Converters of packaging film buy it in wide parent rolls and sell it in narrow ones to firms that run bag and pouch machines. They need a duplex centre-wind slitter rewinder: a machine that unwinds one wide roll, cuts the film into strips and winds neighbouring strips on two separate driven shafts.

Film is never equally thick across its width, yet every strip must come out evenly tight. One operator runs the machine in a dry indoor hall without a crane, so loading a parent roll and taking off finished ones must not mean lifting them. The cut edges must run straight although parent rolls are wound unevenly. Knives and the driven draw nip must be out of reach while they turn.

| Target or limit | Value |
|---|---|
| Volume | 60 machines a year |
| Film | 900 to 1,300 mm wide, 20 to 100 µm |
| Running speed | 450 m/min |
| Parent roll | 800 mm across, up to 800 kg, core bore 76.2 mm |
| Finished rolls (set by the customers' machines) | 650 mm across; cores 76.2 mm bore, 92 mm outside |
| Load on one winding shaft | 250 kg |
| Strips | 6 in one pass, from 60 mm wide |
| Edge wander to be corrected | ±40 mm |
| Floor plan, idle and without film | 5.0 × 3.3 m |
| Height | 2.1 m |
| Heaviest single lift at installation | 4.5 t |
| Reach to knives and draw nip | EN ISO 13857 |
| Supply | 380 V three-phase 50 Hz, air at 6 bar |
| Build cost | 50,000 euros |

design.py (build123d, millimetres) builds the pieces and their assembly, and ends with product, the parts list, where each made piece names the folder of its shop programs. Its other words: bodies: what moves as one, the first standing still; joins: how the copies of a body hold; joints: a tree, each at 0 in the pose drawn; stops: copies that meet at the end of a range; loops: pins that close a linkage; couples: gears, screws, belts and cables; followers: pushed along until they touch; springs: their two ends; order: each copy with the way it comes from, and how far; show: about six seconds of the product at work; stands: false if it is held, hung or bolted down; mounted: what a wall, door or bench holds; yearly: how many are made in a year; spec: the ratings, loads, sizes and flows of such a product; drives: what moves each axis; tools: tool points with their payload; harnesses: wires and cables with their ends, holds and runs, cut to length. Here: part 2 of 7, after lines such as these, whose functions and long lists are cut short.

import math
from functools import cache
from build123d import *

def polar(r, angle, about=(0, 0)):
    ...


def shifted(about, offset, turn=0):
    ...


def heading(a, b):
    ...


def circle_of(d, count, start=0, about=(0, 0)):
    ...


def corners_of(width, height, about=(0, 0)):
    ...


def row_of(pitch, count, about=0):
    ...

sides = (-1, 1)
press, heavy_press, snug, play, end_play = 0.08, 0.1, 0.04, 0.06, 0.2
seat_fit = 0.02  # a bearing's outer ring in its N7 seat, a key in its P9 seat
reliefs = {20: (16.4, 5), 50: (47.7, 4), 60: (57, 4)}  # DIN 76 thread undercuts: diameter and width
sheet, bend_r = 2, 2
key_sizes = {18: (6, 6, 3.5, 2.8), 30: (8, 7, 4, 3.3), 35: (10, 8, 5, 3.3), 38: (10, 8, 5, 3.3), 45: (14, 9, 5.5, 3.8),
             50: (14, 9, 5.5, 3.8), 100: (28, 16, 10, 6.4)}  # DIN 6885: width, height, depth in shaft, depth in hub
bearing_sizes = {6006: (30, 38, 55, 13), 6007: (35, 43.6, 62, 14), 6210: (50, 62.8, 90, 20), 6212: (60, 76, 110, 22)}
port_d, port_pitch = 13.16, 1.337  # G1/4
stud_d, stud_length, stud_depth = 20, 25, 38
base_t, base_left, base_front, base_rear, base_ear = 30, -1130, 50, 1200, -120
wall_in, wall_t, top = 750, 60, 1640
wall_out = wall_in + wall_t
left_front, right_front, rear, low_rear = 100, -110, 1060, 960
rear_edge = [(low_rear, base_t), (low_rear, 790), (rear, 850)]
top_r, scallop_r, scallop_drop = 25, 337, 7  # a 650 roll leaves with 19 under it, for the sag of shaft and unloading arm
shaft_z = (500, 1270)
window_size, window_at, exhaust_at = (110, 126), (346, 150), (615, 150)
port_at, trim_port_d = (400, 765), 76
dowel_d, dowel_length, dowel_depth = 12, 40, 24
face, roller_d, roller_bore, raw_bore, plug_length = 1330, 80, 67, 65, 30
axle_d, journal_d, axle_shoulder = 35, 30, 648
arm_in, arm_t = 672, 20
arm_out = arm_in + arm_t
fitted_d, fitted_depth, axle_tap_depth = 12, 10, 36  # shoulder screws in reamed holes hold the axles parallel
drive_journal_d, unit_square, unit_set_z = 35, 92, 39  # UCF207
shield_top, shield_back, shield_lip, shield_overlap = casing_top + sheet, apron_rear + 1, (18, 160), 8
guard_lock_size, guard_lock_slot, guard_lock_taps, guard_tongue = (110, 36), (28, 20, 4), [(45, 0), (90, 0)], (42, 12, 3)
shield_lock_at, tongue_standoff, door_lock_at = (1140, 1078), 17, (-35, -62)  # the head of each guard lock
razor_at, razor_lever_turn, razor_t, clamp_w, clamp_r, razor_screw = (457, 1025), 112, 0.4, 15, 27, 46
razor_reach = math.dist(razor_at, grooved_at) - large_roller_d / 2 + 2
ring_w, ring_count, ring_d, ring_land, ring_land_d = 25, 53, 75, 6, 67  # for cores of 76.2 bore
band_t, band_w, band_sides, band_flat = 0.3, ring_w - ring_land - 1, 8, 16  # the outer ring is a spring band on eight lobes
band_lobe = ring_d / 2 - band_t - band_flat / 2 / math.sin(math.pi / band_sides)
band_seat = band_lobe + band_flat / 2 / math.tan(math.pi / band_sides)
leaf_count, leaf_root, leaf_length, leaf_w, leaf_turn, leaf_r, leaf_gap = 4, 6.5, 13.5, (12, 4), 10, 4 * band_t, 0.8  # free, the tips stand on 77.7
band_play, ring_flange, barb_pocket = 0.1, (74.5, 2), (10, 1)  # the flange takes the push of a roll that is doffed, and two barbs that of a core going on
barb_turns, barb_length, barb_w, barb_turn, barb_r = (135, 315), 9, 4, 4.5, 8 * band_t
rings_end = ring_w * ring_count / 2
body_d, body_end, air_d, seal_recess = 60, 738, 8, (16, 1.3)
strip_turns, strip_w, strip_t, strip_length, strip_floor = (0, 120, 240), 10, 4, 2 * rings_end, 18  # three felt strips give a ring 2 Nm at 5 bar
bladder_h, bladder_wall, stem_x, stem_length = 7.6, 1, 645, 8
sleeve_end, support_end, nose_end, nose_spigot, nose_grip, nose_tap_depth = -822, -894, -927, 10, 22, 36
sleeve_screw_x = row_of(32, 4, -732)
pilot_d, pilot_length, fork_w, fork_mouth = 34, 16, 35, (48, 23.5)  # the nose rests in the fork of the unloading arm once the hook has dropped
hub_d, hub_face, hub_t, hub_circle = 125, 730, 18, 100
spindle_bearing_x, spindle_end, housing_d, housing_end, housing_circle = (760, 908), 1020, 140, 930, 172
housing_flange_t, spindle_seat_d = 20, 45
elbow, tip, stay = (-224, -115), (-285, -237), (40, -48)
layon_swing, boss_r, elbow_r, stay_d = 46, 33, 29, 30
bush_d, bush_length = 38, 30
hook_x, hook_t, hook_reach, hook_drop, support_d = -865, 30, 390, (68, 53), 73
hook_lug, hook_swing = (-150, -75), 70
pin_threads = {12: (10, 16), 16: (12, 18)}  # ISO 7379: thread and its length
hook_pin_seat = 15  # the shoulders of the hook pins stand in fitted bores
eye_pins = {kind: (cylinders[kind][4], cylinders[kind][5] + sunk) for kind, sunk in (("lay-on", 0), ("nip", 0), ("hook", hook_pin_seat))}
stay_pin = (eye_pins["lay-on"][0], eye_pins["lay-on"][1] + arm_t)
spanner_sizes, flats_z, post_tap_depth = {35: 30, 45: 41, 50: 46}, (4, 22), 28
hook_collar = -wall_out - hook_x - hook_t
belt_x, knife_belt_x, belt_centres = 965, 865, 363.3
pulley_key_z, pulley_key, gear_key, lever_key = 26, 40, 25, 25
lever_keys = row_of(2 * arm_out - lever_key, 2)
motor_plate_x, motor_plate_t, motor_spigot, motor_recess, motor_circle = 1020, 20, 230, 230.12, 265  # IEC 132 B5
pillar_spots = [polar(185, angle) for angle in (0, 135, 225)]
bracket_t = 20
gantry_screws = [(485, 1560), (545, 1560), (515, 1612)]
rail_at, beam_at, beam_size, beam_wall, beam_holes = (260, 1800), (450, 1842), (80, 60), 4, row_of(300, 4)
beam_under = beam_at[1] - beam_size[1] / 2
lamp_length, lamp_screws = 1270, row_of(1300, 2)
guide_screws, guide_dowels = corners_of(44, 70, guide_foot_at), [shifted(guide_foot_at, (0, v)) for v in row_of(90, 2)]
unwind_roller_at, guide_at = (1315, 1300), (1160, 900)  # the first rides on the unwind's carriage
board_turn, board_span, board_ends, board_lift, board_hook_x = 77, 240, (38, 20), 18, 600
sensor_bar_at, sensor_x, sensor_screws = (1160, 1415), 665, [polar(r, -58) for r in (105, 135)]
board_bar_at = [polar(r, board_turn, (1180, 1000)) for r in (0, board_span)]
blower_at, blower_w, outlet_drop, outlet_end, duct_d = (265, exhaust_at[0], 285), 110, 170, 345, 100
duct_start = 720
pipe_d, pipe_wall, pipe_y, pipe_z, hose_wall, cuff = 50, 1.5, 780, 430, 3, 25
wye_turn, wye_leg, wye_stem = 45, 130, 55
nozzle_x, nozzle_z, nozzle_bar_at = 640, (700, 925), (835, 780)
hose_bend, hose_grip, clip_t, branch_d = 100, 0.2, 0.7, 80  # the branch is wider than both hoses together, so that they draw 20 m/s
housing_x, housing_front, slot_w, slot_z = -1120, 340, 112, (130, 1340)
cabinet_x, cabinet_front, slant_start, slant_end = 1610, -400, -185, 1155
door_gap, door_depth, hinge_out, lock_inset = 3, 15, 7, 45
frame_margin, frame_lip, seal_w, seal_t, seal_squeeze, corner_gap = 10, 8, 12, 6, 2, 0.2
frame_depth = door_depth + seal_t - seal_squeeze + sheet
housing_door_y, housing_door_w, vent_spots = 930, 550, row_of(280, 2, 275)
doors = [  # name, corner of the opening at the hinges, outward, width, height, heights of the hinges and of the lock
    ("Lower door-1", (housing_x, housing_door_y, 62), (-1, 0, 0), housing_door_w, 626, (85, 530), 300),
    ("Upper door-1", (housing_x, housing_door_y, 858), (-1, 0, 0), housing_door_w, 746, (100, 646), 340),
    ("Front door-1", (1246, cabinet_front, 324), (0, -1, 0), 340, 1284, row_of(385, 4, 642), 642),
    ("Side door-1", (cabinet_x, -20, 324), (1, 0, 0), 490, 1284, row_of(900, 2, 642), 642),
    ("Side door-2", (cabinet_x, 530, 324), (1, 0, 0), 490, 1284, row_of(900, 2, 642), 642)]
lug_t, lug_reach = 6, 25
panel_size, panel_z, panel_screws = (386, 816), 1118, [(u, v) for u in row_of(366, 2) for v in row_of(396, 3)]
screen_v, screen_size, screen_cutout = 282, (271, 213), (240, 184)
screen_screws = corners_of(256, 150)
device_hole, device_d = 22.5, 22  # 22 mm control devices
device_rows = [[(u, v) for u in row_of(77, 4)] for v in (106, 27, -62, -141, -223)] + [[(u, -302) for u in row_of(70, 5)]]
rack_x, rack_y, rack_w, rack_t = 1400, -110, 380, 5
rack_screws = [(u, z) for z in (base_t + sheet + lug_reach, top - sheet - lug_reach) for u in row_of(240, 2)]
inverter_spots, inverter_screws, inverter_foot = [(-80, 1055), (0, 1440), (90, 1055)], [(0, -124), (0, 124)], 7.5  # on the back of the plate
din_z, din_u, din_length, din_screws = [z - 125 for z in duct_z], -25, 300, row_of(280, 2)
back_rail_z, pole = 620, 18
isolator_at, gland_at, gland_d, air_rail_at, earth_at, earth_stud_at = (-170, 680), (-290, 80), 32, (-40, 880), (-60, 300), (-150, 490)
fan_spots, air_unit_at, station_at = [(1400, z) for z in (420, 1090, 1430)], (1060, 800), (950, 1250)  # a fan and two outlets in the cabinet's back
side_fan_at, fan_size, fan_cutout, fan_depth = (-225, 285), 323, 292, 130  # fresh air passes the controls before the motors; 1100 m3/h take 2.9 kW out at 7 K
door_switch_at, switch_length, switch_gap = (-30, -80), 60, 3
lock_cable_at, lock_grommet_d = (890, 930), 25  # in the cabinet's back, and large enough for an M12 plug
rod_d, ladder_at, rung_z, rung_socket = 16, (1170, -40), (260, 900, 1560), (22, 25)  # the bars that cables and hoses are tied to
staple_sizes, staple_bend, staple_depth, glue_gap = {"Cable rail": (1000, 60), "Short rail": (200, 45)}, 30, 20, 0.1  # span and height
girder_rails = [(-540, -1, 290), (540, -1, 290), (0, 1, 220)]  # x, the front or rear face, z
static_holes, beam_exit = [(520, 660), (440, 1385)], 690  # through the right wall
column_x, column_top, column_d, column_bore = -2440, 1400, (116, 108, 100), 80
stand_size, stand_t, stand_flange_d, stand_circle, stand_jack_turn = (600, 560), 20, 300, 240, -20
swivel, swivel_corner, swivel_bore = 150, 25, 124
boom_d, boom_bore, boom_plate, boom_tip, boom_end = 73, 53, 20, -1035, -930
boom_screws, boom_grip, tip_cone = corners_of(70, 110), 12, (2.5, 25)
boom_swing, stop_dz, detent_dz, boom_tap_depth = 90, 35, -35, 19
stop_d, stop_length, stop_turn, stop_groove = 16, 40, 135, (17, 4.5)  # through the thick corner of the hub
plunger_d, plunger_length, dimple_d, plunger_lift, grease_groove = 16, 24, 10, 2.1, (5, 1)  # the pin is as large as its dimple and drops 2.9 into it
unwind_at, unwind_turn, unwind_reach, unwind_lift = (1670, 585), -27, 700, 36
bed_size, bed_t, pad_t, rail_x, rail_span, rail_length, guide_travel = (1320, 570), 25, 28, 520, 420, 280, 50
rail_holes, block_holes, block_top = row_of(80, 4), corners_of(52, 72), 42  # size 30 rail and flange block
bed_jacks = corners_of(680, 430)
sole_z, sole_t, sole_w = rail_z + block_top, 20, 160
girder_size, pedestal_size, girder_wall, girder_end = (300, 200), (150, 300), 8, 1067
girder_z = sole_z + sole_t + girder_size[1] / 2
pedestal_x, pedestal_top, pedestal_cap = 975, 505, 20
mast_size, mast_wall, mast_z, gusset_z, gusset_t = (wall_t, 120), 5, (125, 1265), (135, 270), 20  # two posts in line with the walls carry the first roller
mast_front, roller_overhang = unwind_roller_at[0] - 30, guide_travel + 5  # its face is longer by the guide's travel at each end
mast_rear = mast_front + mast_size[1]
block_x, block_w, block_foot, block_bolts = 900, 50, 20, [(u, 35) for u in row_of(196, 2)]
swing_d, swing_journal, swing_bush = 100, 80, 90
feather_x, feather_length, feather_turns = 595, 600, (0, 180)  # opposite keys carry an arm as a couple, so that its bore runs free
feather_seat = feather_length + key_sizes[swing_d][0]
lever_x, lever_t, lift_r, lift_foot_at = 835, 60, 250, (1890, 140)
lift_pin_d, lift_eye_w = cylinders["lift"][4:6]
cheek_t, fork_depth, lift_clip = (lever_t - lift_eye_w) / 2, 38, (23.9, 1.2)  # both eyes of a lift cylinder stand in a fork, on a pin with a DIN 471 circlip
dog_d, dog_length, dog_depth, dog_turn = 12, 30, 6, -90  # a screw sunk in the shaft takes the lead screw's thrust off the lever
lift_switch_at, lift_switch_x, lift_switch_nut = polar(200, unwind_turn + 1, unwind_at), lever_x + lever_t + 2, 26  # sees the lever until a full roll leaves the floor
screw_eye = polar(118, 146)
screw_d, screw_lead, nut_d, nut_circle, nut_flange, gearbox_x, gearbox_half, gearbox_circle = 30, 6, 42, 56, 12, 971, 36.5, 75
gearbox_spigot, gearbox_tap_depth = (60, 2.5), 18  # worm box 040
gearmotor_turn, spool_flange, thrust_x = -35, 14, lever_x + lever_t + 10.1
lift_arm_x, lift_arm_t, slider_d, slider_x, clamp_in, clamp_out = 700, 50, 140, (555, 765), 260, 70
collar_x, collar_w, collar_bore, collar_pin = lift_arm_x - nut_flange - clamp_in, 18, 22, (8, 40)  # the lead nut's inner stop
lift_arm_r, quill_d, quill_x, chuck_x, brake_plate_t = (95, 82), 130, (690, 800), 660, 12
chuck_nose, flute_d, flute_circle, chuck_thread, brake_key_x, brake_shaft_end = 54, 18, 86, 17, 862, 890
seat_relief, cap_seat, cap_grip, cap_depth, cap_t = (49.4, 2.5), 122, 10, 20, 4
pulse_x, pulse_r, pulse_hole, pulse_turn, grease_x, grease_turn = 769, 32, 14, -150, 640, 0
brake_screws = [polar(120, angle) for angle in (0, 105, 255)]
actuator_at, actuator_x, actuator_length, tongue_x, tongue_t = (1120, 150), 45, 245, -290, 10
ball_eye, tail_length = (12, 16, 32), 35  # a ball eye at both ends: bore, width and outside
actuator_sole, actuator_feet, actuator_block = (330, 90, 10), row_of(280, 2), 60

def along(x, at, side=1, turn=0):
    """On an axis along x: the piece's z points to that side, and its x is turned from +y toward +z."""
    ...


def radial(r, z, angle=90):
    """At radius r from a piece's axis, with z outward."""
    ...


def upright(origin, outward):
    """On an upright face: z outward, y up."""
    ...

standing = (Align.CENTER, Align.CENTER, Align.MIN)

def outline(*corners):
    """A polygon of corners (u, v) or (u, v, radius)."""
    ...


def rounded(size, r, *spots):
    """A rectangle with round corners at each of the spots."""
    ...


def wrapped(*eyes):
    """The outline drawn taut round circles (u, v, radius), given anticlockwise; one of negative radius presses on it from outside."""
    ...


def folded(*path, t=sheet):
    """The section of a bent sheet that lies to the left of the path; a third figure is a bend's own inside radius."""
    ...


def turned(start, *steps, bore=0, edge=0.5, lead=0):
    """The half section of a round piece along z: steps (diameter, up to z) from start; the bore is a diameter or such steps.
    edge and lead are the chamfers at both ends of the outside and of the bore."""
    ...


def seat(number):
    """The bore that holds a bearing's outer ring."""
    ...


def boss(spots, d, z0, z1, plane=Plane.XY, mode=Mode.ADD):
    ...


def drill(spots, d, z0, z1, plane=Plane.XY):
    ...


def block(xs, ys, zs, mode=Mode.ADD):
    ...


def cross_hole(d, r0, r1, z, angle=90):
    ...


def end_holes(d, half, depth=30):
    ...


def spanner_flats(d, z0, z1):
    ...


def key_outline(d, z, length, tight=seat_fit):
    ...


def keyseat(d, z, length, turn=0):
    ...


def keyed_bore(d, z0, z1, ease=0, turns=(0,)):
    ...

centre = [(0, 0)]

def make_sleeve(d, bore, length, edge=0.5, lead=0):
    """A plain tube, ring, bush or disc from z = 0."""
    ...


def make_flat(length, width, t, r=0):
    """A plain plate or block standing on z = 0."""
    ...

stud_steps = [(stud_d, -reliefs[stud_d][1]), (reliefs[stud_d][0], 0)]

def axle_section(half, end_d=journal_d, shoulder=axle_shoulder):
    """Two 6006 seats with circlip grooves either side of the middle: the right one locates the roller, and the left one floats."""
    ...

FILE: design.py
def make_tongue_bracket():
    back, (y, z) = shield_back + sheet, shifted(shield_lock_at, (0, tongue_standoff))
    with BuildPart() as part:
        extrude(outline((back, 930), (back + 15, 930, 5), (y - 30, z, 5), (y + 15, z), (y + 15, z + 25, 8), (back + 30, z + 25, 15), (back, z)), lug_t)
    return part.part


def make_razor_bar():
    with BuildPart() as part:
        revolve(turned(-wall_in - bush_length, (journal_d - play, end_play - wall_in), (axle_d, wall_in - end_play),
                       (journal_d - play, wall_in + bush_length), edge=1), Axis.Z)
    return part.part


def make_razor_grip():
    with BuildPart() as part:
        revolve(turned(0, (24, 45), bore=[(10, post_tap_depth), (0, 45)], edge=3), Axis.Z)
    return part.part


def clamp_bore():
    """Slides on a 35 bar, and is locked by an M6 knob."""
    drill(centre, axle_d + 0.1, 0, clamp_w)
    cross_hole(6, 0, clamp_r, clamp_w / 2, 180)


@cache
def make_razor_holder():
    with BuildPart() as part:
        extrude(wrapped((0, 0, clamp_r), (razor_screw, 0, 11)), clamp_w)
        clamp_bore()
        drill([(razor_screw, 0)], 5, 0, clamp_w)
    return part.part


# Rewind shafts

def strip_outline(r, angle=0, inset=0):
    """Of a slot in the rewind body and of what lies in it, at that radius."""
    with BuildSketch(Plane(radial(r, 0, angle))) as sketch:
        SlotOverall(strip_length - 2 * inset, strip_w - 2 * inset)
    return sketch.sketch


@cache
def make_rewind_body():
    """Air comes from the spindle through the middle of its end, and goes out to the floor of each slot."""
    start = support_end - nose_spigot
    with BuildPart() as part:
        revolve(turned(start, (journal_d - snug, support_end), (journal_d, sleeve_end + 2), (36, sleeve_end + 4), (body_d - play, rings_end + end_play), (body_d + press, hub_face),
                       (body_d - snug, body_end), edge=1), Axis.Z)
        drill(centre, 12, start, start + nose_tap_depth)
        drill(centre, air_d, stem_x - air_d, body_end)
        drill(centre, seal_recess[0], body_end - seal_recess[1], body_end)
        for angle in strip_turns:
            extrude(strip_outline(strip_floor, angle), body_d, mode=Mode.SUBTRACT)
            cross_hole(air_d - 0.5, 0, body_d / 2, stem_x, angle)
    return part.part


@cache
def make_friction_strip():  # oiled felt, which drives the rings and keeps their bores wet
    with BuildPart() as part:
        extrude(strip_outline(strip_floor + bladder_h, inset=0.1), strip_t)
    return part.part


def lobes(over=0):
    """The seat of the outer ring, or an outline so far outside it."""
    with BuildSketch() as sketch:
        RegularPolygon(band_seat + over, band_sides, major_radius=False, rotation=180 / band_sides)
        fillet(sketch.vertices(), band_lobe + over)
    return sketch.sketch


@cache
def make_inner_ring():
    with BuildPart() as part:
        boss(centre, ring_land_d, 0, ring_land)
        boss(centre, ring_flange[0], ring_land - ring_flange[1], ring_land)
        extrude(Pos(0, 0, ring_land) * lobes(-band_play), ring_w - ring_land)
        drill(centre, body_d, 0, ring_w)
        for angle in barb_turns:
            cross_hole(barb_pocket[0], band_seat - band_play - barb_pocket[1], ring_d, ring_land + band_w / 2, angle)
    return part.part


def barb_plan(grow):
    """The corners of a barb about the middle of its flat, from root round to root, or of an outline so far outside it."""
    half = [(barb_w / 2 + grow, -barb_length / 2 - 1), (barb_w / 2 + grow, barb_length / 2 + grow)]
    return [*half, *[(-u, v) for u, v in half[::-1]]]


def leaf_plan(grow):
    """The corners of a leaf about the middle of its flat, from root round to root, or of an outline so far outside it."""
    root_w, tip_w = leaf_w
    half = [(leaf_root + 1, root_w / 2 + grow), (leaf_root - 1, root_w / 2 + grow), (leaf_root - leaf_length - grow, tip_w / 2 + grow)]
    return [*half, *[(u, -v) for u, v in half[::-1]]]


@cache
def make_outer_ring():
    """Its leaves centre the core and point the way that the shaft turns: they dig in under torque, and sink flush as a roll is twisted forward and pushed off."""
    knee = (band_seat, leaf_root)
    with BuildPart() as leaf:
        extrude(folded((band_seat, leaf_root + 1), (*knee, leaf_r), polar(leaf_length, leaf_turn - 90, knee), t=band_t), band_w, both=True)
        extrude(Plane.YZ * outline(*leaf_plan(0)), ring_d, mode=Mode.INTERSECT)
    heel = (band_seat + band_t, -barb_length / 2)
    barb = Plane.XZ * folded(shifted(heel, (0, -1)), (*heel, barb_r), polar(barb_length, 90 + barb_turn, heel), t=band_t)
    with BuildSketch(Plane.YZ) as window:  # the slot round a leaf has round ends
        Polygon(*leaf_plan(leaf_gap), align=None)
        with Locations(*[(leaf_root + 1, v) for v in row_of(leaf_w[0] + leaf_gap, 2)]):
            Circle(leaf_gap / 2)
    with BuildPart() as part:
        extrude(lobes(band_t) - lobes(), band_w / 2, both=True)
        for angle in barb_turns:
            extrude(Rot(0, 0, angle) * (Plane.YZ * outline(*barb_plan(leaf_gap))), ring_d, mode=Mode.SUBTRACT)
            extrude(Rot(0, 0, angle) * barb, barb_w / 2, both=True)
        for k in range(leaf_count):
            extrude(Rot(0, 0, k * 360 / leaf_count) * window.sketch, ring_d, mode=Mode.SUBTRACT)
        with PolarLocations(0, leaf_count):
            add(leaf.part)
    return part.part


@cache
def make_end_sleeve():
    with BuildPart() as part:
        revolve(turned(sleeve_end + 4, (ring_d - 1, -rings_end), bore=body_d, edge=1.5, lead=1), Axis.Z)
        for x in sleeve_screw_x:
            cross_hole(6, 0, ring_d / 2, x, 180)
    return part.part


@cache
def make_drive_flange():
    """Its nose backs the inner rings and leaves the last outer ring free."""
    nose = rings_end + end_play - hub_face
    with BuildPart() as part:
        revolve(turned(nose, (ring_land_d - 1, nose + 2), (78, -hub_t), (hub_d, 0), bore=body_d, lead=0.5), Axis.Z)
        drill(circle_of(hub_circle, 6), 11, -hub_t, 0)
        drill(circle_of(hub_circle, 6), 17.5, -hub_t, -8)
    return part.part


@cache
def make_support_ring():  # housing seats 6006
    length = sleeve_end - support_end + 2
    with BuildPart() as part:
        revolve(turned(0, (support_d, length), bore=[(seat(6006), 13), (49, length - 13), (seat(6006), length)], edge=1.5, lead=0.5), Axis.Z)
    return part.part


def make_support_spacer():  # takes the nose screw's force past the balls
    return make_sleeve(36, journal_d + end_play, sleeve_end + 2 - support_end - 2 * bearing_sizes[6006][3])


@cache
def make_shaft_nose():
    """Sits on the end of the body, and clamps the inner rings of the support bearings on their spacer."""
    length, r, floor, crest = support_end - nose_end, journal_d / 2, nose_spigot + 1, support_d / 2
    end = length + pilot_length
    with BuildPart() as part:
        revolve(Plane.XZ * outline((6.75, floor), (r, floor), (r, 0), (18, 0), (18, 2), (crest - 1, 2), (crest, 8), (crest, length - 6), (crest - 2.5, length), (pilot_d / 2, length),
                                   (pilot_d / 2, end - 2), (pilot_d / 2 - 2, end), (10, end), (10, nose_grip), (6.75, nose_grip)), Axis.Z)
    return part.part


@cache
def make_spindle():  # shaft seats 6212, M60 x 2 for a KM12 nut and a G1/4 port
    d, (undercut_d, undercut_w) = bearing_sizes[6212][0], reliefs[60]
    with BuildPart() as part:
        revolve(turned(hub_face, (hub_d, wall_in - 2), (72, spindle_bearing_x[0]), (d, housing_end - undercut_w + 1), (undercut_d, housing_end + 1), (d, housing_end + 14), (54, belt_x),
                       (spindle_seat_d, spindle_end), bore=[(body_d, body_end + end_play), (air_d, spindle_end - 16), (port_d, spindle_end)], edge=1), Axis.Z)
        drill(circle_of(hub_circle, 6), 10, hub_face, wall_in)
        keyseat(spindle_seat_d, belt_x + pulley_key_z, pulley_key)
    return part.part


@cache
def make_spindle_housing():  # housing seats 6212
    with BuildPart() as part:
        revolve(turned(wall_in, (housing_d - snug, wall_out), (200, wall_out + housing_flange_t), (housing_d, housing_end),
                       bore=[(seat(6212), spindle_bearing_x[0] + 22), (100, spindle_bearing_x[1]), (seat(6212), housing_end)], edge=1, lead=1), Axis.Z)
        drill(circle_of(housing_circle, 6, 30), 13.5, wall_out, wall_out + housing_flange_t)
    return part.part


def make_spindle_spacer():
    return make_sleeve(70, 60.2, spindle_bearing_x[1] - spindle_bearing_x[0] - bearing_sizes[6212][3])


@cache
def make_motor_plate():  # IEC 132 B5 bell
    with BuildPart() as part:
        with BuildSketch():
            Circle(160)
            for u, v in pillar_spots:
                with Locations((0.8 * u, 0.8 * v)):
                    SlotCenterToCenter(74, 60, rotation=heading((0, 0), (u, v)))
            Circle(motor_recess / 2, mode=Mode.SUBTRACT)
            with Locations(*pillar_spots):
                SlotCenterToCenter(16, 14, mode=Mode.SUBTRACT)  # the belt's take-up
        extrude(amount=motor_plate_t)
        drill(circle_of(motor_circle, 4, 45), 12, 0, motor_plate_t)
        drill(circle_of(motor_circle, 4), 6.6, 0, motor_plate_t)  # to screw it to the mill's table
    return part.part


# Lay-on frames and support hooks

@cache
def make_layon_shaft():
    with BuildPart() as part:
        revolve(axle_section(wall_in + bush_length, journal_d - play), Axis.Z)
        for x in lever_keys:
            keyseat(journal_d, x, lever_key)
    return part.part


@cache
def make_layon_arm():
    with BuildPart() as part:
        extrude(wrapped((0, 0, boss_r), (*elbow, elbow_r)), arm_t)
        extrude(wrapped((*elbow, elbow_r), (*tip, 25)), arm_t)
        extrude(wrapped((0, 0, boss_r), (*stay, 18)), arm_t)
        keyed_bore(journal_d, 0, arm_t)
        drill([elbow, tip], fitted_d, 0, arm_t)
        drill([stay], stay_pin[0], 0, arm_t)
        cross_hole(8, 0, boss_r, arm_t / 2)
    return part.part


@cache
def make_layon_stay():
    with BuildPart() as part:
        revolve(turned(-arm_in, (stay_d, arm_in)), Axis.Z)
        end_holes(pin_threads[stay_pin[0]][0], arm_in)
    return part.part


def make_pivot_spacer():
    return make_sleeve(bush_d, journal_d + 0.1, wall_in - arm_out - end_play)


@cache
def make_hook():
    """Drawn level, as it stands under the shaft's support ring."""
    cradle = support_d / 2 + 0.1
    with BuildPart() as part:
        extrude(outline((45, 45, 40), (-30, 45, 60), (-110, 25, 100), (cradle + 4 - hook_reach, 25), (cradle - hook_reach, 0), (-cradle - hook_reach, 0),
                        (-cradle - 4 - hook_reach, 48), (-458, 48, 12), (-458, -25, 30), (-415, -58, 30), (-215, -58, 40),
                        (-150, -108, 24), (-85, -45, 40), (45, -45, 40)), hook_t)
        drill([(-hook_reach, 0)], 2 * cradle, 0, hook_t)
        drill(centre, bush_d, 0, hook_t)
        drill([hook_lug], 12, 0, hook_t)
        drill([hook_lug], eye_pins["hook"][0], 0, hook_pin_seat)
    return part.part


@cache
def make_hook_stud():
    end = hook_collar + hook_t + end_play
    with BuildPart() as part:
        revolve(turned(-stud_length, *stud_steps, (50, hook_collar), (journal_d - play, end), edge=1.5), Axis.Z)
        drill(centre, 10, end, end - post_tap_depth)
        spanner_flats(50, 0, hook_collar)
    return part.part


def make_end_washer():
    return make_sleeve(45, 11, 5)


# Gantry and guide frame

@cache
def make_gantry_bracket():
    with BuildPart() as part:
        extrude(outline((465, 1540, 8), (565, 1540, 8), (565, 1752, 50), (505, beam_under), (405, beam_under), (395, 1826), (235, 1826, 24), (235, 1774, 24),
                        (385, 1768, 60), (465, 1665, 80)), bracket_t)
        extrude(outline((410, 1790, 8), (475, 1728, 8), (528, 1752, 8), (490, 1792, 8)), bracket_t, mode=Mode.SUBTRACT)
        extrude(outline((483, 1708, 8), (512, 1655, 8), (535, 1655, 8), (535, 1732, 8)), bracket_t, mode=Mode.SUBTRACT)
        drill([*gantry_screws, rail_at], 11, 0, bracket_t)
    return part.part


def box_section(size, wall):
    with BuildSketch() as sketch:
        RectangleRounded(*size, 2 * wall)
        RectangleRounded(size[0] - 2 * wall, size[1] - 2 * wall, wall, mode=Mode.SUBTRACT)
    return sketch.sketch


def make_gantry_beam():
    with BuildPart() as part:
        extrude(box_section(beam_size, beam_wall), wall_in, both=True)
        drill([(0, x) for x in beam_holes], 20, 0, -beam_size[0], Plane.YZ)
        drill([(0, beam_exit)], 20, 0, beam_size[0], Plane.YZ)
        drill([(0, x) for x in lamp_screws], 4, 0, beam_size[1], Plane.XZ)
    return part.part


def make_beam_cap():
    return make_flat(*beam_size, 3, 2 * beam_wall)


@cache
def make_pointer_clamp():
    with BuildPart() as part:
        boss(centre, 2 * clamp_r, 0, clamp_w)
        block((0, 44), (-10, 10), (0, clamp_w))
        fillet(part.edges().filter_by(Axis.Z).filter_by_position(Axis.X, 20, 26), 4)
        clamp_bore()
        cross_hole(10.2, 28, 44, clamp_w / 2, 0)
    return part.part


@cache
def make_guide_bracket():
    with BuildPart() as part:
        extrude(outline((975, 1215, 8), (1120, 1215, 15), (1120, 860, 30), (1200, 860, 30), (1200, 1210, 15), (1257, 1210, 20), (1257, 1260, 20),
                        (1200, 1340, 15), (1200, 1445, 25), (1120, 1445, 25), (1120, 1340, 15), (975, 1340, 8)), bracket_t)
        drill([*guide_screws, *board_bar_at, sensor_bar_at], 11, 0, bracket_t)
        drill([guide_at], fitted_d, 0, bracket_t)
        drill(guide_dowels, dowel_d, 0, bracket_t)
        drill([shifted(shield_lock_at, spot, -90) for spot in guard_lock_taps], 5.5, 0, bracket_t)
    return part.part


def make_splice_board():
    back, low, high = -axle_d / 2 - sheet, -board_ends[0], board_span + board_ends[1]
    with BuildPart() as part:
        extrude(folded((low, back + 13), (low, back), (high, back), (high, back + 13)), face / 2, both=True)
    return part.part


@cache
def make_board_hook():
    """Sits astride the lower bar and leans on the upper one. Lifted, and with its foot swung out, the board comes off both and leaves the way to the knives free."""
    r, reach = axle_d / 2, 32
    notch = board_span - r - board_lift - 2
    with BuildPart() as part:
        extrude(outline((r, -r), (notch, -r), (notch, r, 5), (board_span + 8, r, 3), (board_span + 8, reach, 6), (0, reach, 6), (0, r), (r, r, 5)), lug_t)
    return part.part


def make_sensor_arm():
    with BuildPart() as part:
        extrude(wrapped((0, 0, clamp_r), (*sensor_screws[1], 12)), clamp_w)
        clamp_bore()
        drill(sensor_screws, 6.6, 0, clamp_w)
    return part.part


# Trim extraction

def pipe_section(path, d, wall):
    with BuildSketch(Plane(path @ 0, z_dir=path % 0)) as sketch:
        Circle(d / 2)
        Circle(d / 2 - wall, mode=Mode.SUBTRACT)
    return sketch.sketch


@cache
def make_trim_nozzle():
    """Its slanted mouth looks at the outer knife."""
    with BuildPart() as part:
        revolve(turned(nozzle_z[0] - nozzle_z[1], (pipe_d, pipe_d), bore=pipe_d - 2 * pipe_wall, edge=0), Axis.Z)
        extrude(Plane.YZ * outline((-pipe_d, pipe_d), (pipe_d, -pipe_d), (pipe_d, pipe_d)), pipe_d, both=True, mode=Mode.SUBTRACT)
    return part.part


@cache
def make_nozzle_clamp():
    with BuildPart() as part:
        boss(centre, 2 * clamp_r, 0, clamp_w)
        block((0, nozzle_bar_at[0] - pipe_y - pipe_d / 2), (-clamp_r, clamp_r), (0, clamp_w))
        clamp_bore()
    return part.part


def make_suction_hose(side):
    start, knee = (polar(r, 90 - side * wye_turn, (blower_at[0], pipe_z)) for r in (wye_leg - cuff, wye_leg + hose_bend / 2))
    with BuildPart() as part:
        with BuildLine(Plane.XZ) as path:
            FilletPolyline(start, knee, (side * nozzle_x, knee[1]), (side * nozzle_x, nozzle_z[0] + cuff), radius=hose_bend)
        sweep(pipe_section(path.wire(), pipe_d + 2 * hose_wall, hose_wall + hose_grip), path.wire())
    return part.part


def make_hose_clip(d):
    return make_sleeve(d + 2 * (hose_wall + clip_t), d + 2 * hose_wall, 12, 0)


wye_legs = [Rot(0, side * wye_turn, 0) for side in sides]


def make_trim_wye():
    socket = branch_d + end_play + 2 * pipe_wall
    with BuildPart() as part:
        for less, mode in ((0, Mode.ADD), (2 * pipe_wall, Mode.SUBTRACT)):
            r = (socket - less) / 2
            revolve(Plane.YZ * outline((0, -wye_stem), (r, -wye_stem), (r, 0), (0, r)), Axis.Z, mode=mode)
            for leg in wye_legs:
                boss(centre, pipe_d - less, 0, wye_leg, Plane(leg), mode)
    return part.part


def make_trim_branch():
    drop, reach = blower_at[2] - pipe_z, blower_at[1] + blower_w / 2 - pipe_y
    with BuildPart() as part:
        with BuildLine(Plane.YZ) as path:
            FilletPolyline((0, cuff - wye_stem), (0, drop), (reach, drop), radius=branch_d)
        sweep(pipe_section(path.wire(), branch_d, pipe_wall), path.wire())
    return part.part


def make_trim_port():
    return make_sleeve(trim_port_d, trim_port_d - 6, -wall_in - housing_x)


def make_exhaust_pipe():
    return make_sleeve(duct_d, duct_d - 4, cabinet_x + 30 - duct_start, 0)


# Housings and doors

def door_openings(chosen, origin):
    for _, corner, outward, width, height, _, _ in chosen:
        with Locations(origin.inverse() * upright(corner, outward)):
            Box(width, height, 4 * sheet, align=(Align.MIN, Align.MIN, Align.CENTER), mode=Mode.SUBTRACT)


def make_housing_wrap():
    width = -wall_out - housing_x - sheet
    with BuildPart() as part:
        extrude(folded(*rear_edge, (rear, top, top_r - sheet), (housing_front, top), (housing_front, base_t)), width)
        block((housing_front, housing_front + sheet), slot_z, (width - slot_w, width), Mode.SUBTRACT)
    return part.part


def make_housing_side():
    with BuildPart() as part:
        extrude(outline(*rear_edge, (rear, top, top_r), (housing_front, top, bend_r + sheet), (housing_front, base_t)), sheet)
        door_openings(doors[:2], along(housing_x, (0, 0)))
        drill([port_at], trim_port_d + 4, 0, sheet)
    return part.part


cabinet_plan = [(wall_out, right_front + 6), (wall_out, slant_start), (slant_end, cabinet_front), (cabinet_x - sheet, cabinet_front)]
slant = heading(*cabinet_plan[1:3])
panel_place = upright(((wall_out + slant_end) / 2, (slant_start + cabinet_front) / 2, panel_z), (*polar(1, slant - 90), 0))
cabinet_height = top - base_t - sheet


def make_cabinet_front():
    origin = Pos(0, 0, base_t + sheet)
    face_plane = Plane(origin.inverse() * panel_place)
    with BuildPart() as part:
        extrude(folded(*cabinet_plan), cabinet_height - sheet)
        door_openings(doors[2:3], origin)
        with BuildSketch(face_plane):
            RectangleRounded(panel_size[0] - 44, panel_size[1] - 48, 6)
        extrude(amount=-sheet, mode=Mode.SUBTRACT)
        drill(panel_screws, 6.4, 0, -sheet, face_plane)
        drill([(u, 275 - panel_z) for u in (-40, 5, 75, 160)], 6, 0, -sheet, face_plane)
        drill([(1225, z - base_t - sheet) for z in (190, 240)], 6, -cabinet_front, -cabinet_front - sheet, Plane.XZ)
    return part.part


def make_cabinet_side():
    with BuildPart() as part:
        block((cabinet_front, rear), (base_t, top), (0, sheet))
        door_openings(doors[3:], along(cabinet_x - sheet, (0, 0)))
        drill([exhaust_at], duct_d + 0.2, 0, sheet)
        drill([isolator_at], device_hole, 0, sheet)
        drill([gland_at], gland_d + 0.5, 0, sheet)
        with Locations(side_fan_at):
            Box(fan_cutout, fan_cutout, 4 * sheet, mode=Mode.SUBTRACT)
    return part.part


def make_cabinet_back():
    with BuildPart() as part:
        extrude(folded((cabinet_x - sheet, rear), (wall_out, rear), (wall_out, low_rear - 6)), cabinet_height)
        with Locations(*[(x, rear, z - base_t) for x, z in fan_spots]):
            Box(fan_cutout, 4 * sheet, fan_cutout, mode=Mode.SUBTRACT)
        drill([(x, z - base_t) for x, z in (air_unit_at, station_at)], device_hole, -rear, sheet - rear, Plane.XZ)
        drill([shifted(lock_cable_at, (0, -base_t))], lock_grommet_d, -rear, sheet - rear, Plane.XZ)
    return part.part


def make_cabinet_deck(depth):
    """The roof, or the floor of the part that overhangs the base."""
    with BuildPart() as part:
        extrude(outline((wall_out, depth), *[(*corner, bend_r + sheet) for corner in cabinet_plan[1:3]], cabinet_plan[3], (cabinet_x - sheet, depth)), sheet)
    return part.part


def make_cabinet_floor():
    return make_cabinet_deck(ladder_at[1] + 20)


def make_cable_post():
    return make_sleeve(rod_d, 0, cabinet_height - sheet, 0)


def make_cable_rung():
    return make_sleeve(rod_d, 0, rear - sheet - ladder_at[1] - rod_d / 2, 0)


def make_rung_socket():
    return make_sleeve(rung_socket[0], rod_d, rung_socket[1], 0)


@cache
def make_lug(hole=9):
    with BuildPart() as part:
        extrude(outline((lug_reach, -25), (lug_reach, 25), (-15, 25, 5), (-15, -25, 5)), lug_t)
        drill(centre, hole, 0, lug_t)
    return part.part


def tray(width, height, inset, floor, rim):
    """A sheet with four folded edges, so far inside an opening; beyond their bends the edges reach out to close the corners."""
    root = floor + math.copysign(bend_r + sheet + 1, rim - floor)
    for plane, way, span, length in ((Plane.XZ, -1, width, height), (Plane.YZ, 1, height, width)):
        path, middle, half = [(inset, rim), (inset, floor), (span - inset, floor), (span - inset, rim)], plane.offset(way * length / 2), length / 2 - inset
        extrude(middle * folded(*path[::1 if rim > floor else -1]), half - bend_r - sheet - 1, both=True)
        for u in (inset, span - inset - sheet):
            extrude(middle * outline((u, root), (u + sheet, root), (u + sheet, rim), (u, rim)), half - sheet - corner_gap, both=True)


@cache
def make_door(k, vent_v=0):
    """Door, frame and seal are drawn from the corner of their opening."""
    *_, width, height, _, lock_v = doors[k]
    with BuildPart() as part:
        tray(width, height, door_gap, 0, -door_depth)
        drill([(width - lock_inset, lock_v)], device_hole, 0, -sheet)
        if vent_v:
            with BuildSketch():
                for r, count, span in ((58, 6, 40), (38, 4, 60), (18, 2, 110)):
                    with BuildLine(mode=Mode.PRIVATE):
                        arcs = [CenterArc((0, 0), r, k * 360 / count - span / 2, span) for k in range(count)]
                    with Locations(*[(u, vent_v) for u in vent_spots]):
                        for arc in arcs:
                            SlotArc(arc, 6)
            extrude(amount=-sheet, mode=Mode.SUBTRACT)
    return part.part


@cache
def make_door_frame(k):
    """Welded behind the opening: its lip carries the seal, takes the lock's tongue and has a tab for the door switch or the guard lock."""
    name, *_, width, height, _, lock_v = doors[k]
    locked = name.startswith("Side")
    spots = [shifted((width, lock_v), spot) for spot in ([shifted(door_lock_at, tap, -90) for tap in guard_lock_taps] if locked else [door_switch_at])]
    u, high, low, right, upper = spots[0][0] - 14, spots[0][1] + 14, spots[-1][1] - 14, width - frame_lip, height - frame_lip
    with BuildPart() as part:
        tray(width, height, -frame_margin, -frame_depth, -sheet)
        window = outline((frame_lip, frame_lip, 4), (right, frame_lip, 4), (right, low, 4), (u, low, 4), (u, high, 4), (right, high, 4),
                         (right, upper, 4), (frame_lip, upper, 4))
        extrude(window, -frame_depth, mode=Mode.SUBTRACT)
        drill(spots, 5.5 if locked else 12.5, 0, -frame_depth)  # M5, or sensor M12
    return part.part


@cache
def make_door_seal(k):
    width, height = (size - 2 * frame_lip for size in doors[k][3:5])
    with BuildPart() as part:
        with BuildSketch(Plane.XY.offset(sheet - frame_depth)):
            with Locations((frame_lip + width / 2, frame_lip + height / 2)):
                Rectangle(width + 2 * seal_w, height + 2 * seal_w)
                Rectangle(width, height, mode=Mode.SUBTRACT)
        extrude(amount=seal_t)
    return part.part


def make_control_panel():
    with BuildPart() as part:
        with BuildSketch():
            RectangleRounded(*panel_size, 4)
            with Locations((0, screen_v)):
                RectangleRounded(screen_cutout[0] + 1, screen_cutout[1] + 1, 1, mode=Mode.SUBTRACT)
        extrude(amount=sheet)
        drill([spot for row in device_rows for spot in row], device_hole, 0, sheet)
        drill(panel_screws, 5.5, 0, sheet)
        drill([(u, v + screen_v) for u, v in screen_screws], 4.5, 0, sheet)
    return part.part


def make_mounting_plate():
    with BuildPart() as part:
        block((-rack_w / 2, rack_w / 2), (base_t + 12, top - 12), (0, rack_t))
        extrude(rounded((2 * fan_depth + 10, fan_cutout + 10), 5, (cabinet_x - rack_x, side_fan_at[1])), rack_t, mode=Mode.SUBTRACT)
        drill(rack_screws, 7, 0, rack_t)
        drill([shifted(at, spot) for at in inverter_spots for spot in inverter_screws] + [(din_u + u, z) for z in din_z for u in din_screws]
              + [(u, back_rail_z) for u in din_screws], 5, 0, rack_t)
    return part.part


# Unloading stand

def make_stand_plate():
    with BuildPart() as part:
        with BuildSketch():
            RectangleRounded(*stand_size, 5)
        extrude(amount=stand_t)
        drill(circle_of(stand_circle, 4), 16, 0, stand_t)
        with Locations(*[(u, v, stand_t) for u, v in circle_of(stand_circle, 4, 35)]):
            CounterSinkHole(9, 18, counter_sink_angle=90)  # for M16 floor anchors under the flange
    return part.part


def make_column_flange():
    with BuildPart() as part:
        revolve(turned(0, (stand_flange_d, stand_t), bore=column_bore, edge=0), Axis.Z)
        drill(circle_of(stand_circle, 4), 17.5, 0, stand_t)
        drill(circle_of(stand_circle, 4, stand_jack_turn), 16, 0, stand_t)
    return part.part


def make_column():
    """Each hub rests on a step; an arc groove limits its swing and a dimple marks where it is in line."""
    with BuildPart() as part:
        revolve(Rot(0, 0, 90) * turned(2 * stand_t, *zip(column_d, (shaft_z[0] - swivel / 2, shaft_z[1] - swivel / 2, column_top)), bore=column_bore, edge=1), Axis.Z)
        for d, z in zip(column_d[1:], shaft_z):
            floor, (low, high) = d / 2 - stop_groove[1], row_of(stop_groove[0], 2, z + stop_dz)
            revolve(Plane.XZ.rotated((0, 0, stop_turn - boom_swing)) * outline((floor, low), (d, low), (d, high), (floor, high)), Axis.Z, boom_swing, mode=Mode.SUBTRACT)
            for side, turn in zip(sides, (stop_turn - boom_swing, stop_turn)):
                with Locations(Rot(0, 0, turn)):
                    block((floor, d), (0, side * stop_d / 2), (low, high), Mode.SUBTRACT)
            with Locations(radial((d - dimple_d) / 2, z + detent_dz)):
                Cone(0, dimple_d, dimple_d, align=standing, mode=Mode.SUBTRACT)
            cross_hole(3, 0, d, z + detent_dz)
    return part.part


def make_column_cap():
    with BuildPart() as part:
        revolve(turned(-15, (column_bore + heavy_press, 0), (column_d[2] - 1, 8), edge=2), Axis.Z)
    return part.part


@cache
def make_swivel_hub():
    with BuildPart() as part:
        Box(swivel, swivel, swivel)
        chamfer(part.edges().filter_by(Axis.Z), swivel_corner)
        drill(centre, swivel_bore, -swivel, swivel)
        drill(boom_screws, 12, swivel / 2, swivel / 2 - boom_tap_depth, Plane.YZ)
        cross_hole(stop_d, 0, swivel, stop_dz, stop_turn)
        cross_hole(plunger_d, 0, swivel, detent_dz)
        cross_hole(6, 0, swivel, 0)
    return part.part


swivel_bush_holes = [(stop_d + 1, stop_dz, stop_turn), (plunger_d + 1, detent_dz, 90), (4, 0, 90)]  # for the stop, the detent and grease


def make_swivel_bush(d):  # bonded in, so that the bore keeps its play
    bore, (width, depth) = d + 0.1, grease_groove
    with BuildPart() as part:
        revolve(turned(-swivel / 2, (swivel_bore - play, swivel / 2), bore=[(bore, -width / 2), (bore + 2 * depth, width / 2), (bore, swivel / 2)], edge=1), Axis.Z)
        for size, z, angle in swivel_bush_holes:
            cross_hole(size, 0, swivel, z, angle)
    return part.part


@cache
def make_boom_plate():
    with BuildPart() as part:
        Box(swivel - 2 * swivel_corner, swivel, boom_plate, align=standing)
        drill(centre, boom_d + 0.1, 0, boom_plate)
        drill(boom_screws, 13.5, 0, boom_plate)
        drill(boom_screws, 20, boom_grip, boom_plate)
    return part.part


def make_boom():
    return make_sleeve(boom_d, boom_bore, boom_tip - column_x - swivel / 2 - 6)


def fork_outline():  # open to the rear, with a lead-in
    half = [(-10, fork_w / 2, 10), (18, fork_w / 2, 20), fork_mouth]
    return outline(*[(u, -v, *r) for u, v, *r in half], *half[::-1])

@cache
def make_boom_tip():
    """Level with the arm and the shaft's nose; its end face lies under their top line, so that a core meets only the long cone."""
    end, r, (drop, length) = boom_end - boom_tip, boom_d / 2, tip_cone
    with BuildPart() as part:
        revolve(turned(-50, (boom_bore + heavy_press, 0), (boom_d, end), bore=fork_w, edge=1.5), Axis.Z)
        revolve(Plane.XZ * outline((r, end - length), (boom_d, end - length), (boom_d, end), (r - drop, end)), Axis.Z, mode=Mode.SUBTRACT)
        extrude(Pos(0, 0, end - pilot_length) * fork_outline(), pilot_length, dir=(0, 0, 1), mode=Mode.SUBTRACT)
    return part.part


# Unwind

def make_unwind_bed():
    with BuildPart() as part:
        with BuildSketch():
            RectangleRounded(*bed_size, 10)
            RectangleRounded(620, 300, 40, mode=Mode.SUBTRACT)
        extrude(amount=bed_t)
        drill(corners_of(1260, 260) + corners_of(540, 440), 18, 0, bed_t)  # for M16 floor anchors
        drill(bed_jacks, 20, 0, bed_t)
        drill([(u, 0) for u in row_of(1000, 2)], 16, 0, bed_t)  # for eye bolts
    return part.part


@cache
def make_rail_pad():  # rail bed 30
    with BuildPart() as part:
        Box(rail_length, 50, pad_t, align=standing)
        drill([(u, 0) for u in rail_holes], 8, 0, pad_t)
    return part.part


@cache
def make_carriage_sole():  # flange block 30 table
    with BuildPart() as part:
        Box(sole_w, rail_span + 110, sole_t, align=standing)
        drill([(u, v + y) for y in row_of(rail_span, 2) for u, v in block_holes], 11, 0, sole_t)
    return part.part


@cache
def make_hollow_section(size, length):
    with BuildPart() as part:
        extrude(box_section(size, girder_wall), length)
        drill([(0, length / 2)], 10, 0, size[0], Plane.YZ)  # vent
    return part.part


def make_girder():
    with BuildPart() as part:
        add(make_hollow_section(girder_size, 2 * girder_end))
        for x, way, z in girder_rails:
            drill([(z - girder_z, girder_end + leg) for leg in row_of(staple_sizes["Cable rail"][0], 2, x)], rod_d, 0, way * girder_size[0], Plane.YZ)
    return part.part


def make_girder_cap():
    return make_flat(*girder_size, girder_wall, 2 * girder_wall)


@cache
def make_pedestal_cap():
    with BuildPart() as part:
        with BuildSketch():
            RectangleRounded(*pedestal_size, 2 * girder_wall)
        extrude(amount=pedestal_cap)
        drill([(block_x + v - pedestal_x, u) for u, v in block_bolts], 16, 0, pedestal_cap)
    return part.part


@cache
def make_lift_lug():
    back, low = unwind_at[0] + girder_size[0] / 2 - lift_foot_at[0], sole_z + sole_t - lift_foot_at[1]
    with BuildPart() as part:
        extrude(outline((back, low), (35, low, 22), (35, 30, 22), (back + 22, 36, 8), (back + 22, low + 180), (back, low + 180)), cheek_t)
        drill(centre, lift_pin_d, 0, cheek_t)
    return part.part


@cache
def make_roller_post():
    with BuildPart() as part:
        extrude(box_section(mast_size, mast_wall), mast_z[1] - mast_z[0])
    return part.part


@cache
def make_post_head():
    crown = unwind_roller_at[1] + 25
    with BuildPart() as part:
        extrude(outline((mast_front, mast_z[1]), (mast_rear, mast_z[1]), (mast_rear, mast_z[1] + 15), (unwind_roller_at[0] + 20, crown, 20), (mast_front, crown, 20)), mast_size[0])
        drill([unwind_roller_at], fitted_d, 0, mast_size[0])
    return part.part


def make_post_gusset():
    return make_flat(unwind_at[0] - girder_size[0] / 2 - mast_rear, gusset_z[1] - gusset_z[0], gusset_t)


def make_switch_bracket():
    back = unwind_at[0] + pedestal_size[1] / 2 - lift_switch_at[0]
    with BuildPart() as part:
        extrude(outline((back, -60), (15, -15, 10), (15, 15, 10), (back, 15)), lug_t)
        drill(centre, 12.5, 0, lug_t)  # sensor M12
    return part.part


@cache
def make_guide_tongue():
    """One of two that lie above and below the actuator's rod eye."""
    reach = unwind_at[0] - girder_size[0] / 2 - actuator_at[0]
    with BuildPart() as part:
        extrude(outline((-22, -22, 15), (22, -22, 15), (80, reach), (-80, reach)), tongue_t)
        drill(centre, ball_eye[0] + end_play, 0, tongue_t)
    return part.part


@cache
def make_pivot_block():
    under = pedestal_top + block_foot - unwind_at[1]
    with BuildPart() as part:
        extrude(outline((-70, under), (70, under), (70, 70, 69), (-70, 70, 69)), block_w)
        drill(centre, swing_bush, 0, block_w)
    return part.part


@cache
def make_pivot_foot():
    with BuildPart() as part:
        block((0, 110), (-120, 120), (0, block_foot))
        drill([(v, u) for u, v in block_bolts], 17.5, 0, block_foot)
    return part.part


def make_swing_shaft():
    shoulder, end = block_x - end_play, block_x + block_w
    with BuildPart() as part:
        revolve(turned(-end, (swing_journal - play, -shoulder), (swing_d - play, shoulder), (swing_journal - play, end), edge=2), Axis.Z)
        for side in sides:
            for turn in feather_turns:
                keyseat(swing_d, side * feather_x, feather_seat, turn)
            cross_hole(dog_d + end_play, swing_d / 2 - dog_depth, swing_d, side * (lever_x + lever_t / 2), dog_turn)
    return part.part


gearbox_screws = circle_of(gearbox_circle, 4, 45 + gearmotor_turn - unwind_turn, screw_eye)


def lever_fork():
    return Plane.XZ * rounded((3 * fork_depth, lift_eye_w), 10, (lift_r + fork_depth / 2, lever_t / 2))


@cache
def make_lift_lever():
    with BuildPart() as part:
        extrude(wrapped((0, 0, 78), (lift_r, 0, 32)), lever_t)
        extrude(wrapped((0, 0, 76), (*screw_eye, 50)), lever_t)
        keyed_bore(swing_d, 0, lever_t, turns=feather_turns)
        extrude(lever_fork(), lever_t, both=True, mode=Mode.SUBTRACT)
        drill([(lift_r, 0)], lift_pin_d, 0, lever_t)
        drill([screw_eye], screw_d + 1, 0, lever_t)
        for z, way in ((0, 1), (lever_t, -1)):  # both faces, so that one lever serves left and right
            drill(gearbox_screws, 6, z, z + way * gearbox_tap_depth)
        cross_hole(dog_d, 0, swing_d, lever_t / 2, dog_turn)
    return part.part


@cache
def make_lift_pin():
    (groove_d, clip_w), grip, d = lift_clip, lever_t + 0.5, lift_pin_d - play
    with BuildPart() as part:
        revolve(turned(-5, (34, 0), (d, grip), (groove_d, grip + clip_w + 0.1), (d, grip + 5), edge=1), Axis.Z)
    return part.part


@cache
def make_lift_arm():
    with BuildPart() as part:
        extrude(wrapped((0, 0, lift_arm_r[0]), (unwind_reach, 0, lift_arm_r[1])), lift_arm_t)
        extrude(wrapped((0, 0, 90), (*screw_eye, 42)), lift_arm_t)
        with BuildSketch():
            with Locations((unwind_reach / 2 + 10, 0)):
                SlotOverall(400, 70)
        extrude(amount=lift_arm_t, mode=Mode.SUBTRACT)
        drill(centre, slider_d + 0.1, 0, lift_arm_t)
        drill([(unwind_reach, 0)], quill_d + 0.1, 0, lift_arm_t)
        drill([screw_eye], nut_d + 0.1, 0, lift_arm_t)
        drill(circle_of(nut_circle, 4, 0, screw_eye), 6, 0, lift_arm_t)
    return part.part


@cache
def make_arm_hub():  # slides on the feather keys
    with BuildPart() as part:
        revolve(turned(slider_x[0], (slider_d, slider_x[1]), edge=2), Axis.Z)
        keyed_bore(swing_d, *slider_x, 0.1, feather_turns)
        cross_hole(6, 0, slider_d, grease_x, grease_turn)
    return part.part


@cache
def make_chuck_housing(braked):  # housing seats 6210
    steps = [(quill_d, quill_x[1])] if braked else [(quill_d, quill_x[1] - cap_grip), (cap_seat, quill_x[1])]
    with BuildPart() as part:
        revolve(turned(quill_x[0], *steps, bore=[(seat(6210), quill_x[0] + 20), (82, quill_x[1] - 20), (seat(6210), quill_x[1])], edge=1, lead=1), Axis.Z)
        if braked:
            cross_hole(12, 0, quill_d, pulse_x, 0)  # sensor M12
    return part.part


def make_chuck_cap():  # covers the idle chuck's nut
    with BuildPart() as part:
        revolve(turned(-cap_grip, (quill_d, cap_depth + cap_t), bore=[(cap_seat - heavy_press, cap_depth), (0, cap_depth + cap_t)], edge=1), Axis.Z)
        chamfer(part.edges().group_by(Axis.Z)[0].sort_by(SortBy.RADIUS)[0], 1)
    return part.part


def make_brake_plate():
    with BuildPart() as part:
        revolve(turned(0, (280, brake_plate_t), bore=quill_d + 0.1, edge=0), Axis.Z)
        drill(brake_screws, 13.5, 0, brake_plate_t)
    return part.part


def make_chuck(braked):  # a fluted nose for cores of 76.2 bore, 6210 seats and M50 x 1.5 for a self-locking nut
    point, (undercut_d, undercut_w) = chuck_x - chuck_nose, reliefs[50]
    with BuildPart() as part:
        revolve(Plane.XZ * outline((0, point), (30, point), (37.5, point + 20), (37.5, chuck_x - 20), (39, chuck_x), (0, chuck_x)), Axis.Z)
        drill(circle_of(flute_circle, 8), flute_d, point, chuck_x)
        revolve(turned(chuck_x, (110, quill_x[0] - 0.5), (60, quill_x[0]), (seat_relief[0], quill_x[0] + seat_relief[1]), (50, quill_x[1] - undercut_w + 1),
                       (undercut_d, quill_x[1] + 1), (50, quill_x[1] + chuck_thread), *[(drive_journal_d - snug, brake_shaft_end)] * braked, edge=1), Axis.Z)
        if braked:
            keyseat(drive_journal_d, brake_key_x, pulley_key)
    return part.part


@cache
def make_chuck_spacer():
    """Takes the nut's force past the balls; its hole gives the pulse switch one pulse a turn."""
    d, _, _, width = bearing_sizes[6210]
    with BuildPart() as part:
        revolve(turned(quill_x[0] + width, (60, quill_x[1] - width), bore=d + end_play), Axis.Z)
        cross_hole(pulse_hole, 0, d, pulse_x, 0)
    return part.part


@cache
def make_screw_housing():
    """Takes the lead screw's thrust collar; one flange goes on the lever, the other carries the gearbox."""
    start = lever_x + lever_t
    with BuildPart() as part:
        revolve(turned(start, (88, start + spool_flange), (62, gearbox_x - spool_flange), (88, gearbox_x),
                       bore=[(45, thrust_x + 4), (32, gearbox_x - gearbox_spigot[1] - 0.5), (gearbox_spigot[0], gearbox_x)], edge=1), Axis.Z)
        drill(circle_of(gearbox_circle, 4, 45), 6.6, start, gearbox_x)
    return part.part


@cache
def make_stop_collar():
    pin, across = collar_pin
    with BuildPart() as part:
        revolve(turned(0, (across + 2, collar_w), bore=collar_bore, edge=1, lead=0.5), Axis.Z)
        cross_hole(pin - seat_fit, -across, across, collar_w / 2, 0)
    return part.part


def make_actuator_sole():
    with BuildPart() as part:
        Box(*actuator_sole, align=standing)
        drill([(u, 0) for u in actuator_feet], 11, 0, actuator_sole[2])
    return part.part


@cache
def make_actuator_block():
    """One of two cheeks beside the actuator's rear eye."""
    half, foot = actuator_block / 2, base_t + actuator_sole[2] - actuator_at[1]
    with BuildPart() as part:
        extrude(outline((-half, foot), (half, foot), (half, 50, 5), (-half, 50, 5)), tongue_t)
        drill(centre, ball_eye[0] + end_play, 0, tongue_t)
    return part.part


# Standard parts

@cache
def make_cap_screw(d, length):
    head, socket = {4: (7, 3), 5: (8.5, 4), 6: (10, 5), 8: (13, 6), 10: (16, 8), 12: (18, 10), 16: (24, 14)}[d]
    with BuildPart() as part:
        revolve(turned(-length, (d, 0), (head, d), edge=0), Axis.Z)
        extrude(hexagon(socket, d), -0.55 * d, mode=Mode.SUBTRACT)
    return part.part


@cache
def make_countersunk_screw(d, length):
    with BuildPart() as part:
        revolve(Plane.XZ * outline((0, -length), (d / 2, -length), (d / 2, -0.62 * d), (1.12 * d, 0), (0, 0)), Axis.Z)
        extrude(hexagon(0.6 * d, 0), -0.4 * d, mode=Mode.SUBTRACT)
    return part.part


def hexagon(flats, z):
    with BuildSketch(Plane.XY.offset(z)) as sketch:
        RegularPolygon(flats / 2, 6, major_radius=False)
    return sketch.sketch


@cache
def make_bolt(d, length):
    with BuildPart() as part:
        extrude(hexagon(max(1.5 * d, d + 6), 0), 0.625 * d)
        boss(centre, d, -length, 0)
    return part.part


@cache
def make_flange_bolt(d, length):
    with BuildPart() as part:
        revolve(turned(-length, (d, 0), (2 * d + 2, d / 4), edge=0), Axis.Z)
        extrude(hexagon(d + 4, 0), d - 0.5)
    return part.part


@cache
def make_nut(d, flats, height):
    with BuildPart() as part:
        extrude(hexagon(flats, 0), height)
        drill(centre, d, 0, height)
    return part.part


@cache
def make_insert_nut():  # ISO 7040 M12
    with BuildPart() as part:
        add(make_nut(12, 18, 10.8))
        revolve(turned(10.8, (16.9, 14.4), bore=12, edge=0), Axis.Z)
    return part.part


@cache
def make_set_screw(d, length):
    with BuildPart() as part:
        boss(centre, d, -length, 0)
        extrude(hexagon(d / 2, 0), -3, mode=Mode.SUBTRACT)
    return part.part


@cache
def make_pull_dowel():  # ISO 8735
    with BuildPart() as part:
        revolve(turned(-60, (dowel_d, 0), bore=[(0, -16), (6, 0)], edge=1.2), Axis.Z)
    return part.part


@cache
def make_round(start, *steps, bore=0, edge=0):
    """A bought part that is round: steps (diameter, up to z) from start."""
    with BuildPart() as part:
        revolve(turned(start, *steps, bore=bore, edge=edge), Axis.Z)
    return part.part


@cache
def make_shoulder_screw(d, length):
    """Its origin is where the shoulder ends and the thread begins."""
    thread, depth = pin_threads[d]
    with BuildPart() as part:
        revolve(turned(-depth, (thread, 0), (d - snug, length), (1.5 * d, length + 0.65 * d), edge=0), Axis.Z)
        extrude(hexagon(d / 2, length + 0.65 * d), -0.4 * d, mode=Mode.SUBTRACT)
    return part.part


@cache
def make_key(d, length):
    """Drawn where it lies on a shaft along z."""
    with BuildPart() as part:
        extrude(key_outline(d, 0, length, 0), key_sizes[d][1])
    return part.part


@cache
def make_square_key(d, length):
    """With square ends, so that it bears over the whole width of a lever."""
    width, height, depth, _ = key_sizes[d]
    with BuildPart() as part:
        block((d / 2 - depth, d / 2 - depth + height), (-width / 2, width / 2), (-length / 2, length / 2))
    return part.part


def make_bearing_inner(number):
    bore, split, _, width = bearing_sizes[number]
    return make_sleeve(split, bore, width, 0)


def make_bearing_outer(number):
    _, split, outside, width = bearing_sizes[number]
    return make_sleeve(outside, split + 0.1, width, 0)


@cache
def make_locknut(d, outside, width):
    with BuildPart() as part:
        revolve(turned(0, (outside, width), bore=d), Axis.Z)
        with PolarLocations(outside / 2, 4):
            Box(6, 7, width, align=standing, mode=Mode.SUBTRACT)
    return part.part


@cache
def make_star_knob(d, length, across):
    with BuildPart() as part:
        revolve(turned(-length, (d, 0), (2 * d, 10), (across, 22), edge=1), Axis.Z)
        drill(circle_of(1.15 * across, 5), 0.35 * across, 10, 22)
    return part.part


@cache
def make_o_ring(bore, cord):
    with BuildPart() as part:
        Torus((bore + cord) / 2, cord / 2)
    return part.part


@cache
def make_razor():
    with BuildPart() as part:
        extrude(outline((34, -9), (razor_reach - 14, -9), (razor_reach, 0), (razor_reach - 6, 9), (34, 9)), razor_t)
        chamfer(part.edges().group_by(Axis.Z)[0].sort_by_distance((razor_reach - 2, 5, 0))[0], 0.35)
        drill([(razor_screw, 0)], 5.2, 0, razor_t)
    return part.part


@cache
def make_plunger():
    with BuildPart() as part:
        revolve(turned(0, (plunger_d, plunger_length), bore=[(dimple_d + 0.05, 15), (0, plunger_length)]), Axis.Z)
        extrude(hexagon(plunger_d / 2, plunger_length), -5, mode=Mode.SUBTRACT)
    return part.part


@cache
def make_plunger_pin():
    with BuildPart() as part:
        Sphere(dimple_d / 2)
        boss(centre, dimple_d, 0, 11)
    return part.part
